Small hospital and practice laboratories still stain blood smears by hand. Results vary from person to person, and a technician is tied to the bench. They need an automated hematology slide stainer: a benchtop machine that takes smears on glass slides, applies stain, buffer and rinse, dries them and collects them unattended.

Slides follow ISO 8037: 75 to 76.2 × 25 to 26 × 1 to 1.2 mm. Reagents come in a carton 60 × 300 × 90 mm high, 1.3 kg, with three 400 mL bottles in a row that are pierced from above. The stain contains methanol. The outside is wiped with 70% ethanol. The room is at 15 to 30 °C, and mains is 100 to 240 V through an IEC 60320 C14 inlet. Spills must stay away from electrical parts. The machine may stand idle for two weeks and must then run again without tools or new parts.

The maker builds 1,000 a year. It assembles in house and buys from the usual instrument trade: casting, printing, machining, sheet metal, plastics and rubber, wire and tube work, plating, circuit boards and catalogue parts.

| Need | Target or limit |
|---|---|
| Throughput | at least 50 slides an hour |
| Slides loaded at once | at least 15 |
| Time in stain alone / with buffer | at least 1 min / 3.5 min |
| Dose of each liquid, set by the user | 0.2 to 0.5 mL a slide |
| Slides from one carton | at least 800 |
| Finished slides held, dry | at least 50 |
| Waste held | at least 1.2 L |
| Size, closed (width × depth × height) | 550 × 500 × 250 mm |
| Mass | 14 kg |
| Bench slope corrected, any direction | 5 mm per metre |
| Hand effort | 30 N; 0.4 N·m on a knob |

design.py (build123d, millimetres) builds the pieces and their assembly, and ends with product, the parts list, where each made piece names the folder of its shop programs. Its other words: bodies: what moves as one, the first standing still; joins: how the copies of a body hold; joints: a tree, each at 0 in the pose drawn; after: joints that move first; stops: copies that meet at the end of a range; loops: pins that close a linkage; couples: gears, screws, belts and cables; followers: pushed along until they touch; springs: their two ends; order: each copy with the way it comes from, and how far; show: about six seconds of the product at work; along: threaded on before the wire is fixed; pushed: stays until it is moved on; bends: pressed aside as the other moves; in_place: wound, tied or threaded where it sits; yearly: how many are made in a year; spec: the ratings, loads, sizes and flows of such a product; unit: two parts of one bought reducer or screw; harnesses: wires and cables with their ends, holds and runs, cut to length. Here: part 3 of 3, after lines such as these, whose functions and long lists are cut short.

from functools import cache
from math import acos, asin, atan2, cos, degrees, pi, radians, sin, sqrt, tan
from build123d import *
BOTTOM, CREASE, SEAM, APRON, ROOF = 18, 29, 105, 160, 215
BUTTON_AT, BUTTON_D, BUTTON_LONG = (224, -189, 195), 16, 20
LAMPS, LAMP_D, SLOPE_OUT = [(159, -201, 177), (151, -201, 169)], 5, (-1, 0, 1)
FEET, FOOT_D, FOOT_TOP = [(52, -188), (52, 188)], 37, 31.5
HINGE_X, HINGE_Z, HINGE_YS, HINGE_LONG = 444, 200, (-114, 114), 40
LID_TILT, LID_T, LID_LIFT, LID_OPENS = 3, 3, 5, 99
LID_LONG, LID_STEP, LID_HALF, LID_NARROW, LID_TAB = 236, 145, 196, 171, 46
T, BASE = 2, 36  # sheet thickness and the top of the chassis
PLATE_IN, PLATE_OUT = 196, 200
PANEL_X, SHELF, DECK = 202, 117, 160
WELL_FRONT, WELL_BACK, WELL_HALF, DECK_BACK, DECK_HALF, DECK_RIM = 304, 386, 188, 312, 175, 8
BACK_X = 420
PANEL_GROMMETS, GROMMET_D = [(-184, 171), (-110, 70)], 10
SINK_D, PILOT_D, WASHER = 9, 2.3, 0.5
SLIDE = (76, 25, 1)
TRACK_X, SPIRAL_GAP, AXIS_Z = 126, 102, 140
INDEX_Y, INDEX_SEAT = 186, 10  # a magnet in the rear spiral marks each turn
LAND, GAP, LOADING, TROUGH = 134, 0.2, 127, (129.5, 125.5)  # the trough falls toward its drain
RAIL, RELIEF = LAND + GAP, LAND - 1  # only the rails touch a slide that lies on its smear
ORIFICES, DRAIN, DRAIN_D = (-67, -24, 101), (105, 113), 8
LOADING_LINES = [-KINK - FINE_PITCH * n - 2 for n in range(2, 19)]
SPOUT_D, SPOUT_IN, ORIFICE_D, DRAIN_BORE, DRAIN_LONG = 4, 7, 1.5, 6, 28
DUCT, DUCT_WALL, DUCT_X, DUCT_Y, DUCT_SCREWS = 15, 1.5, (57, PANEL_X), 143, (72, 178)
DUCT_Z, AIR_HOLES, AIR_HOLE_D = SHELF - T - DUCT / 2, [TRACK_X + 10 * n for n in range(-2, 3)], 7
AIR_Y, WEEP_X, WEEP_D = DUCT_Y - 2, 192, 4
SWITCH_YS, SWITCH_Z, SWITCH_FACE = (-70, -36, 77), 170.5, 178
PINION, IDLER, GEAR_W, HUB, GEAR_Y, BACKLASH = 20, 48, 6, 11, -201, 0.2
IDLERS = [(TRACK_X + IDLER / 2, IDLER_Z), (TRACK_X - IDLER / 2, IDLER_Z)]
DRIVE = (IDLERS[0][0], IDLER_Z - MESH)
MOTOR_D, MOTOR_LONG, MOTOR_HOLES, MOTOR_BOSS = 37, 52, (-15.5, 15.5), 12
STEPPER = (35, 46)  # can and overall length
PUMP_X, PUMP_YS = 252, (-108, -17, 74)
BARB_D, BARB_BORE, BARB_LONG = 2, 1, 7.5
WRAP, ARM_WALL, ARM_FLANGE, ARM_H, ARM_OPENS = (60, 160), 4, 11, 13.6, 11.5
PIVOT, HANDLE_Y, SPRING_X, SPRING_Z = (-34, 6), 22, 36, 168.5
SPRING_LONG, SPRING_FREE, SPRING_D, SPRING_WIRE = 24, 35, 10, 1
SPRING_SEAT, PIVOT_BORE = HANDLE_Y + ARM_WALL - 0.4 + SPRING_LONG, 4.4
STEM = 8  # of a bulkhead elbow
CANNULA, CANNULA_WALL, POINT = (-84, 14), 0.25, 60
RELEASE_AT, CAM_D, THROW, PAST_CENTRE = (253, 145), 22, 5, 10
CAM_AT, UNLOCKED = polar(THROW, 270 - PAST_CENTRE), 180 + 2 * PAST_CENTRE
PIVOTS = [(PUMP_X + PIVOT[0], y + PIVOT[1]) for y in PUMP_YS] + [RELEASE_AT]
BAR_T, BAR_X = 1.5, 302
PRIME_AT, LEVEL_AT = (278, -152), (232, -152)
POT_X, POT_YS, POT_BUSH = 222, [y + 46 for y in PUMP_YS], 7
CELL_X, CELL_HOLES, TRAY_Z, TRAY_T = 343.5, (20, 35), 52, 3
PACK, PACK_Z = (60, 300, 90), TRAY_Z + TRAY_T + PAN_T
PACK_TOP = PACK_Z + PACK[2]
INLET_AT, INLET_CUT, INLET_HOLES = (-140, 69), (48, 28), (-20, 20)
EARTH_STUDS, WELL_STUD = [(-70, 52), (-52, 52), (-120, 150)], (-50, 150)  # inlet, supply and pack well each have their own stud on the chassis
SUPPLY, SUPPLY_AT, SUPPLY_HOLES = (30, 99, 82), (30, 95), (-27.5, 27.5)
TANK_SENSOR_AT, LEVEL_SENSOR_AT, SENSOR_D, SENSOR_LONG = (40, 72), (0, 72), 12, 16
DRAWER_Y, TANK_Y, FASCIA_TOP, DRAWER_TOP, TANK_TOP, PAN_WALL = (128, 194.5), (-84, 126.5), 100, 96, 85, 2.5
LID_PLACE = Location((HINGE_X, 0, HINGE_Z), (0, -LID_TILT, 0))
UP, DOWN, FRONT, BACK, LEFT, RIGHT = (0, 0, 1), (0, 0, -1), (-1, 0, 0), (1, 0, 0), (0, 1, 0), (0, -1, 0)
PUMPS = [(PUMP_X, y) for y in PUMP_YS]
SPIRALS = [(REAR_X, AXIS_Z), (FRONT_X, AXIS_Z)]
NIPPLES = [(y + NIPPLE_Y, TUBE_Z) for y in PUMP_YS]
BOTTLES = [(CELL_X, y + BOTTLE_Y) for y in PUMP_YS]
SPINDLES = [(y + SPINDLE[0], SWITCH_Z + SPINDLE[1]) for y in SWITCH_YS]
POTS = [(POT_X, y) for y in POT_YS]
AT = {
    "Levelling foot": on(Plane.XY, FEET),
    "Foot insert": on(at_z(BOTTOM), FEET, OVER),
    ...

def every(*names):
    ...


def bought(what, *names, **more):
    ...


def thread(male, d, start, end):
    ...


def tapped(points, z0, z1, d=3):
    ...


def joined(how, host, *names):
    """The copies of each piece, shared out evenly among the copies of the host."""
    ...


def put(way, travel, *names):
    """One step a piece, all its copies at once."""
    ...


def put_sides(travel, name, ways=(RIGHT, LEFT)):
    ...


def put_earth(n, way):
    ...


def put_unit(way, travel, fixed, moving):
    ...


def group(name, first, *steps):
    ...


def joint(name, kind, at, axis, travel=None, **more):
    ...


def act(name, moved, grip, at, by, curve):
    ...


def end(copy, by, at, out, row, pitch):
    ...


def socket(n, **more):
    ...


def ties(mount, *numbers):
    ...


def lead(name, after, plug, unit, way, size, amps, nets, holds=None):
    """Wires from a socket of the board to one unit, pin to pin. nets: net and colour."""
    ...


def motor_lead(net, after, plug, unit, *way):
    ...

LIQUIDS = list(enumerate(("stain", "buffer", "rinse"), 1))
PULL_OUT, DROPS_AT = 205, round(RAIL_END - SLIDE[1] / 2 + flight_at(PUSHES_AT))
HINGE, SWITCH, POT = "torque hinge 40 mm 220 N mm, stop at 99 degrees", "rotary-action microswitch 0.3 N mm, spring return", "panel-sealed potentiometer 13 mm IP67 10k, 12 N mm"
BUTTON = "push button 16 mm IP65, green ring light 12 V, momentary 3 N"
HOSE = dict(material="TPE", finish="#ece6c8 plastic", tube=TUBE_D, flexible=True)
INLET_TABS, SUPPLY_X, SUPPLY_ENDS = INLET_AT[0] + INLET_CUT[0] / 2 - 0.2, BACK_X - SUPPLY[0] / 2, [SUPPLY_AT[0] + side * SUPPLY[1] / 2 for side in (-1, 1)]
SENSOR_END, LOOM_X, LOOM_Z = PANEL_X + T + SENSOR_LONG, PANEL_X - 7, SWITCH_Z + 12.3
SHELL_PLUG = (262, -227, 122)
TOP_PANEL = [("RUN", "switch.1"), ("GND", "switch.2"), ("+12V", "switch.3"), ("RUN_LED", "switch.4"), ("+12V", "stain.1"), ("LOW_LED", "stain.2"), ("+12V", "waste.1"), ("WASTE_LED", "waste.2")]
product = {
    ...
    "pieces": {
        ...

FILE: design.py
        **bought(SWITCH, "Switch spindle", finish="steel", grams=1),
        **bought(POT, "Potentiometer", finish="nickel", grams=6, threads=[thread(True, POT_BUSH, (0, 0, 0), (0, 0, 7))]),
        **bought(POT, "Pot shaft", finish="nickel", grams=4),
        **bought(BUTTON, "Power switch", "Prime switch", finish="stainless steel", grams=10, threads=[thread(True, BUTTON_D, (0, 0, 0), (0, 0, -12))]),
        **bought(BUTTON, "Power button", "Prime button", finish="#5fb8a0 plastic", grams=1),
        **bought("LED panel lamp 5 mm 12 V yellow", "Stain lamp", finish="yellow plastic", grams=1),
        **bought("LED panel lamp 5 mm 12 V red", "Waste lamp", finish="#a06a66 plastic", grams=1),
        **bought("radial blower fan 50 x 15, 12 V 2 W", "Blower", finish="black plastic", grams=30),
        **bought("single-point load cell 10 kg, 2 mV/V", "Load cell", finish="aluminium", grams=30, threads=tapped([(0, s * y) for y in CELL_HOLES for s in (-1, 1)], 0, TRAY_Z - BASE, 4)),
        **bought("enclosed power supply 100-240 V to 12 V 35 W", "Power supply", finish="aluminium", grams=230, threads=[thread(False, 3, (0, dy, 0), (-6, dy, 0)) for dy in SUPPLY_HOLES]),
        **bought("mains inlet C14 250 V with two-pole switch and two fuses 5x20 T1A", "Mains inlet", finish="black plastic", grams=40),
        **bought("reflective optical sensor 5 V, 12 mm, adhesive flange", "Tank sensor", finish="black plastic", grams=4),
        **bought("capacitive level sensor 5 V, 12 mm, adhesive flange", "Waste sensor", finish="black plastic", grams=5),
        **bought("Hall sensor 5 V, 12 mm, adhesive flange", "Index sensor", finish="black plastic", grams=5),
        **bought("panel nut M7x0.75", "Pot nut", finish="nickel", material="brass C360", threads=[thread(False, POT_BUSH, (0, 0, 0), (0, 0, 2))]),
        **bought("bubble level 20 mm, self-adhesive", "Bubble level", finish="white plastic", material="acrylic"),
        **bought("panel nut M16x1", "Button nut", finish="nickel", material="brass C360", threads=[thread(False, BUTTON_D, (0, 0, 0), (0, 0, 3))]),
        **bought("cable tie mount 12.5, self-adhesive", "Tie mount", "Loom mount", finish="black plastic", material="PA6"),
        **bought("ribbed plug for 15 square tube", "Duct plug", finish="black plastic", material="HDPE"),
        **bought("rubber grommet 10 x 7", "Grommet", finish="black rubber", material="rubber"),
        **bought("bulkhead elbow M6, barbs for 1.6 hose", "Elbow", finish="black plastic", material="PP", threads=[thread(True, 6, (0, 0, 0), (0, 0, STEM))]),
        **bought("peristaltic hose 1.6 x 3.2", "Pump tube", "Stain tube", "Buffer tube", "Rinse tube", **HOSE),
        **bought("reagent pack, three bottles in a carton", "Reagent pack", finish="#8d9096 plastic", material="HDPE", grams=1300, prop=True),
        **bought("microscope slide 76 x 25 x 1", "Slide", finish="clear", material="glass"),  # the user's work piece, which swings the fingers as it passes
    },
    "bodies": {
        "frame": ["Tub-1"],
        "lid": every("Lid", "Hinge leaf", "Lid washer", "Lid screw"),
        "drawer": every("Slide drawer"),
        "tank": every("Waste tank", "Tank top"),
        "right foot": ["Levelling foot-1"], "left foot": ["Levelling foot-2"],
        "conveyor": ["Conveyor shaft-1", "Pinion-1", "Pinion washer-1", "Pinion screw-1"],
        "rear idler": ["Idler-1"], "front idler": ["Idler-2"],
        "rear spiral": ["Rear spiral-1", "Index magnet-1", "Pinion-2", "Clip-3"], "front spiral": ["Front spiral-1", "Pinion-3", "Clip-4"],
        "smear": ["Slide-1"],
        "release": every("Release knob"), "bar": every("Release bar", "Bar pin"),
        "power": every("Power button"), "prime": every("Prime button"),
        **{f"roller {n}": [roller] for n, roller in enumerate(every("Roller"), 1)},
        **{f"{liquid} pump": [f"{name}-{n}" for name in ("Pump shaft", "Rotor", "Pump cap", "Cap screw")] + every("Roller pin")[4 * n - 4:4 * n] for n, liquid in LIQUIDS},
        **{f"{liquid} arm": [f"Pump arm-{n}"] for n, liquid in LIQUIDS},
        **{f"{liquid} finger": [f"Switch spindle-{n}", f"Sensing finger-{n}"] for n, liquid in LIQUIDS},
        **{f"{liquid} volume": [f"Pot shaft-{n}", f"Volume knob-{n}"] for n, liquid in LIQUIDS},
    },
    "joins": [
        *joined("press", "Tub", "Foot insert"), *joined("glue", "Tub", "Rear pad", "Corner bumper"), *joined("glue", "Rear spiral", "Index magnet"),
        *joined("glue", "Upper shell", "Edge band", "Cover magnet", "Stain lamp", "Waste lamp"),
        *joined("weld", "Waste tank", "Tank top"),
        *joined("press", "Chassis", "Tub nut", "Floor nut", "Inlet nut", "Hinge nut", "Tray post"), *joined("glue", "Chassis", "Tie mount"),
        *[[*pair, "press"] for pair in zip(every("Earth stud"), 3 * every("Chassis") + every("Pack well"))], *joined("press", "Air duct", "Duct plug"),
        *joined("press", "Shelf", "Shelf nut", "Platen nut"), *joined("press", "Platen", "Spout", "Drain pipe"),
        *[[bush, plate, "press"] for bush, plate in zip(every("Bush"), 2 * every("Drive plate") + 2 * every("End plate"))], *joined("press", "Drive plate", "Idler stud"),
        *[[*pair, "press"] for pair in zip(every("Pinion"), every("Conveyor shaft", "Rear spiral", "Front spiral"))],
        *joined("press", "Middle panel", "Switch standoff", "Board standoff", "Shell nut"), *joined("snap", "Middle panel", "Grommet"), *joined("glue", "Middle panel", "Loom mount", "Tank sensor", "Waste sensor", "Index sensor"),
        *joined("press", "Tank keeper", "Keeper nut"), *joined("press", "Blower bracket", "Bracket nut", "Blower standoff"), *joined("press", "Well wall", "Wall nut"),
        *joined("glue", "Switch spindle", "Sensing finger"), *joined("press", "Pot shaft", "Volume knob"),
        *joined("press", "Pump deck", "Deck nut", "Pivot", "Arm stop", "Open stop", "Knob stop", "Bar guide"), *joined("glue", "Pump deck", "Bubble level"),
        *joined("press", "Pump shaft", "Rotor"), *joined("press", "Rotor", "Roller pin"), *joined("press", "Release bar", "Bar pin"),
        *joined("braze", "Cannula", "Guard"), *joined("weld", "Pump tube", "Cuff"), *joined("press", "Pump tube", "Cannula", "Elbow"),
        *joined("rests", "Pack tray", "Drip pan"), *joined("rests", "Drip pan", "Reagent pack"),
        *[[f"{liquid.title()} tube-1", f"{end}-{n}", "press"] for n, liquid in LIQUIDS for end in ("Elbow", "Spout")],
    ],
    "joints": [
        joint("lid", "hinge", (HINGE_X, 0, HINGE_Z), LEFT, [0, LID_OPENS], holds_by=["Hinge base-1", "Hinge leaf-1"]),
        joint("drawer", "slide", (TRACK_X, sum(DRAWER_Y) / 2, BASE), FRONT, [0, PULL_OUT], comes_out=True),
        joint("tank", "slide", (TRACK_X, sum(TANK_Y) / 2, BASE), FRONT, [0, PULL_OUT], comes_out=True),
        # A foot raises or lowers its corner as it is turned; the machine is lifted to screw it right out
        *[joint(f"{side} foot", "screw", (*at, BOTTOM), UP, [-3960, 720], pitch=1.25, comes_out=True, lifted=True) for side, at in zip(("right", "left"), FEET)],
        *[joint(name, "hinge", (x, GEAR_Y, z), LEFT) for name, (x, z) in zip(("conveyor", "rear idler", "front idler", "rear spiral", "front spiral"), [DRIVE] + IDLERS + SPIRALS)],
        # Before this travel the slide stands in the fine grooves and tips face down at the ramp; after it, it falls into the drawer
        joint("smear", "slide", (TRACK_X, 0, RAIL), LEFT, [0, DROPS_AT], lifts_off=True),
        joint("release", "hinge", (*RELEASE_AT, DECK), UP, [0, UNLOCKED], after={"lid": LID_OPENS}, holds_by=["Release knob-1", "Release bar-1"]),
        joint("bar", "slide", (BAR_X, 0, DECK), LEFT, [-0.1, 2 * THROW]),
        joint("power", "slide", BUTTON_AT, DOWN, [0, 1.5]),
        joint("prime", "slide", (*PRIME_AT, DECK), DOWN, [0, 1.5], after={"lid": LID_OPENS}),
        *[joint(f"{liquid} pump", "hinge", (*PUMPS[n - 1], DECK), UP) for n, liquid in LIQUIDS],
        *[joint(f"roller {k + 1}", "hinge", AT["Roller"][k].position, UP, on=f"{liquid} pump") for n, liquid in LIQUIDS for k in range(4 * n - 4, 4 * n)],
        *[joint(f"{liquid} arm", "hinge", (*PIVOTS[n - 1], DECK), UP, [0, ARM_OPENS], after={"lid": LID_OPENS, "release": UNLOCKED}) for n, liquid in LIQUIDS],
        *[joint(f"{liquid} finger", "hinge", (SWITCH_FACE, *SPINDLES[n - 1]), BACK, [0, 30]) for n, liquid in LIQUIDS],
        *[joint(f"{liquid} volume", "hinge", (*POTS[n - 1], DECK), DOWN, [-135, 135], after={"lid": LID_OPENS}, holds_by=[f"Potentiometer-{n}", f"Pot shaft-{n}"]) for n, liquid in LIQUIDS],
    ],
    "stops": [
        {"joint": "lid", "at": 0, "between": ["Lid-1", "Upper shell-1"]},
        {"joint": "lid", "at": LID_OPENS, "between": ["Hinge leaf-1", "Hinge base-1"]},
        {"joint": "drawer", "at": 0, "between": ["Slide drawer-1", "Middle panel-1"]},
        {"joint": "tank", "at": 0, "between": ["Waste tank-1", "Middle panel-1"]},
        *[{"joint": "release", "at": at, "between": ["Release knob-1", "Knob stop-1"]} for at in (0, UNLOCKED)],
        *[{"joint": f"{liquid} arm", "at": at, "between": [f"Pump arm-{n}", f"{stop}-{n}"]} for n, liquid in LIQUIDS for at, stop in ((0, "Arm stop"), (ARM_OPENS, "Open stop"))],
    ],
    "couples": [
        {"follows": "rear idler", "drive": "conveyor", "ratio": -PINION / IDLER, "between": ["Idler-1", "Pinion-1"]},
        {"follows": "rear spiral", "drive": "rear idler", "ratio": -IDLER / PINION, "between": ["Pinion-2", "Idler-1"]},
        {"follows": "front idler", "drive": "rear idler", "ratio": -1, "between": ["Idler-2", "Idler-1"]},
        {"follows": "front spiral", "drive": "front idler", "ratio": -IDLER / PINION, "between": ["Pinion-3", "Idler-2"]},
    ],
    "loops": [{"between": ["bar", "release"], "type": "slot", "at": Vector(*RELEASE_AT, DECK) + CAM_AT, "axis": UP, "along": BACK}],
    "followers": [
        {"joint": "smear", "between": ["Slide-1", "Rear spiral-1"], "pushed": True},
        *[{"joint": f"{liquid} finger", "between": [f"Sensing finger-{n}", "Slide-1"], "toward": -1} for n, liquid in LIQUIDS],
        *[{"joint": f"{liquid} arm", "between": [f"Pump arm-{n}", "Release bar-1"], "toward": -1} for n, liquid in LIQUIDS],
    ],
    "bends": [[f"Pump tube-{n}", f"Pump arm-{n}"] for n, _ in LIQUIDS],
    "springs": [{"copy": f"Arm spring-{n}", "from": ["bar", (PUMP_X + SPRING_X, PUMP_YS[n - 1] + SPRING_SEAT, SPRING_Z)],
                 "to": [f"{liquid} arm", (PUMP_X + SPRING_X, PUMP_YS[n - 1] + SPRING_SEAT - SPRING_LONG, SPRING_Z)]} for n, liquid in LIQUIDS],
    "order": [
        {"put": ["Chassis-1"]},
        *put(UP, 10, "Tub nut", "Tie mount"), *put(DOWN, 20, "Floor nut", "Hinge nut", "Tray post"), *put(FRONT, 10, "Inlet nut"),
        {"put": every("Earth stud")[:3], "from": BACK, "travel": 20}, *put(BACK, 40, "Mains inlet", "Inlet screw"),
        *put(FRONT, 40, "Power supply"), *put(BACK, 20, "Supply screw"), *put_earth(1, FRONT), *put_earth(2, FRONT),
        *put(UP, 30, "Load cell"), *put(DOWN, 20, "Cell screw"),
        group("track", "Shelf-1",
              *put(DOWN, 10, "Platen nut"), *put_sides(10, "Shelf nut", (LEFT, RIGHT)),
              group("duct", "Air duct-1", *put(FRONT, 15, "Duct plug")), *put(DOWN, 30, "@duct"), *put(UP, 20, "Duct screw"),
              group("keeper", "Tank keeper-1", *put(DOWN, 10, "Keeper nut")), *put(DOWN, 30, "@keeper"), *put(UP, 20, "Keeper screw"),
              group("platen", "Platen-1", *put(DOWN, 20, "Spout", "Drain pipe")), *put(UP, 40, "@platen", "Air baffle", "Platen screw"),
              group("drive end", "Drive plate-1", put_sides(10, "Bush", (LEFT, RIGHT))[0], *put(RIGHT, 15, "Idler stud"),
                    *put_unit(LEFT, 25, "Conveyor motor", "Conveyor shaft"), *put(RIGHT, 15, "Drive screw")),
              *put(RIGHT, 80, "@drive end"), put_sides(15, "Shelf screw")[0],
              group("spiral", "Rear spiral-1", *put(BACK, 10, "Index magnet")), *put(LEFT, 420, "@spiral", "Front spiral"),
              group("free end", "End plate-1", put_sides(10, "Bush", (LEFT, RIGHT))[1]),
              *put(LEFT, 20, "@free end"), put_sides(15, "Shelf screw")[1]),
        *put(UP, 60, "@track"), *put_sides(15, "Plate screw"),
        group("panel", "Middle panel-1",
              *put(DOWN, 10, "Shell nut"), *put(BACK, 25, "Switch standoff", "Tank sensor", "Waste sensor", "Grommet"), *put(FRONT, 20, "Board standoff", "Loom mount"),
              *put(BACK, 20, "Control board", "Board screw", "Index sensor"),
              group("blower", "Blower bracket-1", *put(BACK, 10, "Bracket nut"), *put(LEFT, 30, "Blower standoff"), *put(RIGHT, 30, "Blower", "Blower screw")),
              *put(BACK, 30, "@blower"), *put(FRONT, 15, "Bracket screw")),
        *put(UP, 160, "@panel"), *put_sides(15, "Panel screw"), *put(RIGHT, 20, "Pinion", "Pinion washer", "Pinion screw"),
        *[{"put": [idler], "from": RIGHT, "travel": 20} for idler in every("Idler")], *put(FRONT, 10, "Clip"),
        group("wall", "Well wall-1", *put(DOWN, 10, "Wall nut")), group("well", "Pack well-1", {"put": ["Earth stud-4"], "from": FRONT, "travel": 20}),
        *put(UP, 170, "@wall", "@well", "Floor screw", "Pack tray", "Tray screw"), *put(DOWN, 20, "Tray stop"), *put_earth(3, FRONT), *put_earth(4, BACK),
        group("deck", "Pump deck-1",
              *put(BACK, 10, "Deck nut"), *put(DOWN, 20, "Pivot", "Arm stop", "Open stop", "Knob stop", "Bar guide"),
              *put_unit(DOWN, 30, "Potentiometer", "Pot shaft"), *put(UP, 25, "Pot nut", "Volume knob"),
              *put_unit(DOWN, 80, "Pump motor", "Pump shaft"), *put_unit(UP, 30, "Prime switch", "Prime button"), {"put": ["Button nut-2"], "from": DOWN, "travel": 25},
              *put(UP, 25, "Motor screw", "Rotor", "Roller pin", "Roller", "Bubble level"),
              group("bar", "Release bar-1", *put(LEFT, 15, "Bar pin")), *put(UP, 25, "@bar", "Guide screw", "Release knob"),
              *put(UP, 25, "Pump arm", "Pivot screw", "Arm spring", "Pump cap", "Cap screw")),
        *put(UP, 100, "@deck"), *put(FRONT, 15, "Deck screw"), *put(UP, 20, "Wall screw"), *put(FRONT, 20, "Elbow"), *put(BACK, 12, "Elbow nut"),
        *[{"group": f"{liquid} switch", "steps": [{"put": [f"Finger switch-{n}", f"Switch spindle-{n}"]}, {"put": [f"Sensing finger-{n}"], "from": FRONT, "travel": 10}]} for n, liquid in LIQUIDS],
        *put(UP, 60, *[f"@{liquid} switch" for _, liquid in LIQUIDS]), *put(FRONT, 25, "Switch screw"),
        {"put": every("Stain tube", "Buffer tube", "Rinse tube"), "in_place": "threaded"},
        group("tub", "Tub-1", *put(DOWN, 30, "Foot insert", "Levelling foot", "Rear pad", "Corner bumper")), *put(DOWN, 100, "@tub", "Tub screw"),
        group("shell", "Upper shell-1", *put(UP, 70, "Edge band", "Cover magnet"), *put_unit(UP, 30, "Power switch", "Power button"),
              {"put": ["Button nut-1"], "from": DOWN, "travel": 25}, *put(SLOPE_OUT, 15, "Stain lamp", "Waste lamp")),
        *put(UP, 100, "@shell", "Shell washer", "Shell screw"), *put_unit(UP, 20, "Hinge base", "Hinge leaf"), *put(UP, 20, "Hinge screw"),
        {"put": ["Drip pan-1"], "path": [(0, 0, 20), (5.5, 0, 0), (0, 0, 140)]}, *put(UP, 160, "Reagent pack"),
        *[step for n, liquid in LIQUIDS for step in (group(f"{liquid} cannula", f"Cannula-{n}", {"put": [f"Guard-{n}"], "from": UP, "travel": 20}), *put(UP, 150, f"@{liquid} cannula"))],
        *[step for n, liquid in LIQUIDS for step in (group(f"{liquid} hose", f"Pump tube-{n}", {"put": [f"Cuff-{n}"], "along": f"Pump tube-{n}"}), {"put": [f"@{liquid} hose"], "in_place": "threaded"})],
        *put(LID_PLACE.z_axis.direction, 20, "Lid", "Lid washer", "Lid screw"),
        group("tank", "Waste tank-1", *put(UP, 20, "Tank top")), *put(FRONT, PULL_OUT, "@tank", "Slide drawer"),
        {"put": ["Slide-1"], "path": [(0, -5.5, 18), (0, 0, 50)]},
    ],

    "show": [
        {"move": {"lid": LID_OPENS}, "seconds": 1},
        {"move": {"power": 1.5}, "seconds": 0.2}, {"light": True, "move": {"power": 0}, "seconds": 0.2},
        {"move": {"conveyor": 480, "stain pump": 200}, "seconds": 0.8, "steady": True},
        {"move": {"conveyor": 1080, "buffer pump": 515}, "seconds": 1, "steady": True},
        {"move": {"conveyor": 2160}, "seconds": 1.4, "steady": True},
        {"move": {"conveyor": 2880, "rinse pump": 1260}, "seconds": 1, "steady": True},
        {"move": {"drawer": 110}, "seconds": 1},
    ],
    "harnesses": [
        {"name": "Mains", "after": "Supply screw-1",
         "ends": {"inlet": end("Mains inlet-1", "spade 4.8", (BACK_X - 19, INLET_TABS, INLET_AT[1] + 4), LEFT, UP, 9), "supply": end("Power supply-1", "ferrule", (SUPPLY_X, SUPPLY_ENDS[0], 103), RIGHT, UP, 9)},
         "runs": [{"via": ["inlet", 90, "supply"], "cover": "sleeve"}],
         "wires": [["N", "inlet.1", "supply.1", "0.75 mm2 blue", 0.7], ["L", "inlet.2", "supply.2", "0.75 mm2 brown", 0.7]]},
        *[{"name": f"{unit} earth", "after": f"Earth washer-{n}",
           "ends": {"unit": terminal, "stud": end(f"Earth stud-{n}", "ring M4", (BACK_X - WASHER, *EARTH_STUDS[n - 1]), out, FRONT, 0)},
           "runs": [["unit", length, "stud"]], "wires": [["PE", "unit.1", "stud.1", "0.75 mm2 green-yellow"]]}
          for n, unit, terminal, length, out in ((1, "Inlet", end("Mains inlet-1", "spade 4.8", (BACK_X - 8, INLET_TABS, INLET_AT[1] + 6), LEFT, UP, 9), 42, UP),
                                                 (2, "Supply", end("Power supply-1", "ferrule", (SUPPLY_X, SUPPLY_ENDS[0], 89), RIGHT, UP, 9), 50, UP),
                                                 (3, "Well", end("Earth stud-4", "ring M4", (WELL_BACK + T + WASHER, *WELL_STUD), RIGHT, BACK, 0), 70, LEFT))],
        lead("Supply lead", "Panel screw-4", socket(1), end("Power supply-1", "ferrule", (SUPPLY_X, SUPPLY_ENDS[1], 70), LEFT, UP, 9),
             [120, (262, 110, 95), "tie3", 45, "tie2", 165, (WELL_FRONT - 5, 195, 44), (WELL_BACK, 195, 44), "tie1", 95], "AWG20", 1.2, {"+12V_IN": "red", "GND": "black"}, ties("Tie mount", 1, 2, 3)),
        lead("Load cell lead", "Panel screw-4", socket(10, keyed="label"), end("Load cell-1", "lead", (CELL_X, -40, BASE + 8), RIGHT, BACK, 1.2),
             [110, (255, -70, 75), "tie6", 75, "tie5", 105, (WELL_FRONT, -194, 39), (335, -188, 39), "tie4", 120], "AWG26", 0.01,
             {"+5V": "red", "CELL_N": "white", "CELL_P": "green", "GND": "black"}, ties("Tie mount", 4, 5, 6)),
        lead("Conveyor lead", "Panel screw-4", socket(2, fitted_in_place=True), end("Conveyor motor-1", "lead", (DRIVE[0], STEPPER[1] - PLATE_IN, DRIVE[1]), LEFT, UP, 1.2),
             [140, *[(PANEL_X + dx, *PANEL_GROMMETS[1]) for dx in (12, -10)]], "AWG26", 0.35, {"+12V": "red", "A_M": "blue", "B_M": "white", "C_M": "yellow", "D_M": "orange"}),
        # The deck's leads are long enough to be plugged with the deck lifted clear
        *[motor_lead(liquid, "Deck screw-1", socket(2 + n), end(f"Pump motor-{n}", "lead", (*PUMPS[n - 1], DECK - T - MOTOR_LONG), DOWN, LEFT, 12), 140, (238, PUMP_YS[n - 1] + aside, 45))
          for (n, liquid), aside in zip(LIQUIDS, (14, -12, -6))],
        *[lead(f"{liquid.title()} volume lead", "Deck screw-1", socket(14 + n, keyed="label"), end(f"Potentiometer-{n}", "solder", (*POTS[n - 1], DECK - T - 12), DOWN, LEFT, 3),
               [140, (280, POT_YS[n - 1] + aside, 128)], "AWG26", 0.01, {"+5V": "red", f"VOLUME{n}": "white", "GND": "black"}) for (n, liquid), aside in zip(LIQUIDS, (5, -5, -10))],
        lead("Index lead", "Bracket screw-1", socket(14, keyed="label"), end("Index sensor-1", "lead", (SENSOR_END, INDEX_Y, AXIS_Z), BACK, UP, 1.2), [85], "AWG26", 0.01, {"+5V": "brown", "INDEX": "black", "GND": "blue"}),
        motor_lead("blower", "Bracket screw-1", socket(6), end("Blower-1", "lead", (245, DUCT_Y - 7, 75), RIGHT, BACK, 1.6), 55),
        *[lead(f"{unit} lead", "Board screw-1", socket(n, keyed="label"), end(f"{unit}-1", "lead", (SENSOR_END, *at), BACK, LEFT, 1.2), [50], "AWG26", 0.01, {"+5V": "brown", net: "black", "GND": "blue"})
          for unit, n, at, net in (("Tank sensor", 11, TANK_SENSOR_AT, "TANK"), ("Waste sensor", 12, LEVEL_SENSOR_AT, "FULL"))],
        {"name": "Prime lead", "after": "Deck screw-1",
         "ends": {"board": socket(9, keyed="label"), "switch": end("Prime switch-1", "solder", (*PRIME_AT, DECK - BUTTON_LONG), DOWN, BACK, 3)}, "runs": [["board", 180, (230, -140, 120), (255, -150, 75), "switch"]],
         "wires": [[net, f"board.{pin}", f"switch.{pin}", "AWG26 grey", 0.01] for pin, net in enumerate(("PRIME", "GND", "+12V", "PRIME_LED"), 1)]},
        {"name": "Finger loom", "after": "Switch screw-1",
         "ends": {"board": socket(7, fitted_in_place=True), **{f"switch{n}": end(f"Finger switch-{n}", "solder", (SWITCH_FACE + 7, y - 9, SWITCH_Z + 6), RIGHT, UP, 3) for n, y in enumerate(SWITCH_YS, 1)}},
         "holds": {**ties("Loom mount", 1, 2, 3), "fork": {"at": (LOOM_X, SWITCH_YS[0], LOOM_Z), "along": LEFT}},
         "runs": [{"via": ["board", 150, (226, -160, 146), (216, -183, 156), (PANEL_X, *PANEL_GROMMETS[0]), "tie1"], "cover": "ties"},
                  ["tie1", 55, "tie2", 32, "fork", 105, (LOOM_X, SWITCH_YS[1], LOOM_Z), "tie3", 41, "switch3"], ["tie2", 26, "switch1"], ["fork", 29, "switch2"]],
         "wires": [[net, f"board.{2 * n - 2 + pin}", f"switch{n}.{pin}", "AWG26 black", 0.01] for n, _ in LIQUIDS for pin, net in enumerate((f"FINGER{n}", "GND"), 1)]},
        # The shell's loom parts at a plug pair just inside the seam, which is reached with the shell lifted
        {"name": "Top panel lead", "after": "Wall screw-1",
         "ends": {"board": socket(8), "plug": end("Upper shell-1", "JST SM 8", SHELL_PLUG, FRONT, UP, 2.5) | {"mates": "Top panel loom.plug"}},
         "runs": [{"via": ["board", 220, (230, -140, 105), (225, -190, 60), (210, -216, 95), "plug"], "cover": "ties"}],
         "wires": [[net, f"board.{pin}", f"plug.{pin}", "AWG26 grey", 0.01] for pin, (net, _) in enumerate(TOP_PANEL, 1)]},
        {"name": "Top panel loom", "after": "Waste lamp-1",
         "ends": {"plug": end("Upper shell-1", "JST SM 8", SHELL_PLUG, BACK, UP, 2.5) | {"mates": "Top panel lead.plug"},
                  "switch": end("Power switch-1", "solder", Vector(BUTTON_AT) - (0, 0, BUTTON_LONG), DOWN, BACK, 3),
                  **{name: end(f"{name.title()} lamp-1", "lead", Plane(at, z_dir=SLOPE_OUT).offset(-6).origin, -Vector(SLOPE_OUT), LEFT, 2) for name, at in zip(("stain", "waste"), LAMPS)}},
         "holds": {"fork": {"by": "tape", "on": "Upper shell-1", "at": (245, -229, 150), "along": FRONT}, "lamps": {"by": "tape", "on": "Upper shell-1", "at": (200, -203, 189.6), "along": FRONT}},
         "runs": [["plug", 85, "fork", 75, "switch"], ["fork", 80, "lamps", 50, "stain"], ["lamps", 60, "waste"]],
         "wires": [[net, f"plug.{pin}", to, "AWG26 grey", 0.01] for pin, (net, to) in enumerate(TOP_PANEL, 1)]},
    ],
    "spec": {
        "size": [450, 472, 210], "grams": 11000, "volts": 230, "watts": 15, "range_c": [15, 30],
        "mates": [["Rear spiral-1", "slide slot"], ["Slide-1", "slide"]],
        "wetted": every("Cannula", "Pump tube", "Elbow", "Stain tube", "Buffer tube", "Rinse tube", "Spout", "Platen", "Drain pipe", "Waste tank", "Tank top"),
        "meets": ["water", "methanol", "ethanol"],
        "flows": [
            *[{"of": of, "bar": 0.3, "in": (*bottle, PACK_TOP + CANNULA[0] + 5), "out": (TRACK_X, y, LAND - 1), "bore": BARB_BORE} for of, bottle, y in zip(("methanol", "water", "water"), BOTTLES, ORIFICES)],
            {"of": "water", "bar": 0, "in": (*DRAIN, TROUGH[1] - 1), "out": (*DRAIN, SHELF - DRAIN_LONG + 2), "bore": DRAIN_BORE},
            {"of": "air", "bar": 0, "in": (PANEL_X + 20, DUCT_Y, DUCT_Z), "out": (TRACK_X, AIR_Y, SHELF - T - 0.7), "bore": 6},
        ],
        "work": [{"drive": "conveyor", "by": "motor", "out": "rear spiral", "travel": 360, "newtons": 50, "rated": 200}],
        "acts": [
            act("turn levelling foot", "right foot", "Levelling foot-1", (FEET[0][0] - FOOT_D / 2, FEET[0][1], 2.5), [["Levelling foot-1", "Foot insert-1"], "friction on the bench"], [(0, 120), (-10, 100), (-360, 100)]),
            act("raise lid", "lid", "Lid-1", (LID_PLACE * Pos(2 - LID_LONG, 0, LID_LIFT + 3)).position, every("Hinge base"), [(0, 3.6), (45, 3.1), (LID_OPENS, 1.6)]),
            {"act": "lift", "mate": "reagent pack", "grip": "Reagent pack-1", "at": (CELL_X, -PACK[1] / 2, PACK_TOP - 10), "hold": "Tub-1", "by": ["weight"], "curve": [(0, 13), (160, 13)], "source": "worked"},
            act("unlock pumps", "release", "Release knob-1", (*RELEASE_AT, DECK + 15), [*every("Arm spring"), ["Release knob-1", "Release bar-1"]], [(0, 95), (PAST_CENTRE, 55), (55, -110), (60, -15), (100, 40), (UNLOCKED, 10)]),
            act("open pump arm", "stain arm", "Pump arm-1", (PUMP_X + SPRING_X - 6, PUMP_YS[0] + HANDLE_Y, DECK + 12), ["Arm spring-1"], [(8.1, 16), (ARM_OPENS, 22)]),
            {"act": "hose on barb", "mate": "hose 1.6 x 3.2 TPE", "grip": "Pump tube-1", "at": (PANEL_X + STEM + 4, *NIPPLES[0]), "hold": "Elbow-1", "by": [["Pump tube-1", "Elbow-1"]], "curve": [(0, 0), (1, 4), (BARB_LONG, 15)], "source": "worked"},
            act("key press", "power", "Power button-1", Vector(BUTTON_AT) + (0, 0, 2.2), ["Power switch-1"], [(0, 1), (1.5, 3)]),
            act("key press", "prime", "Prime button-1", (*PRIME_AT, DECK + 2.2), ["Prime switch-1"], [(0, 1), (1.5, 3)]),
            act("volume dial", "stain volume", "Volume knob-1", (*POTS[0], DECK + 14), ["Potentiometer-1"], [(0, 12), (135, 12)]),
            {"act": "load slide", "mate": "slide", "at": (TRACK_X, LOADING_LINES[10], LOADING + SLIDE[1]), "hold": "Rear spiral-1", "by": ["weight"], "curve": [(0, 0.05), (30, 0.05)], "source": "worked"},
            act("drawer", "drawer", "Slide drawer-1", (23, sum(DRAWER_Y) / 2, CREASE + 2), [["Slide drawer-1", "Chassis-1"]], [(0, 0.4), (5, 0.3), (PULL_OUT, 0.3)]),
            act("pull waste tank", "tank", "Waste tank-1", (18, sum(TANK_Y) / 2, CREASE + 2), [["Waste tank-1", "Chassis-1"]], [(0, 1), (5, 0.7), (PULL_OUT, 0.7)]),
        ],
    },
}
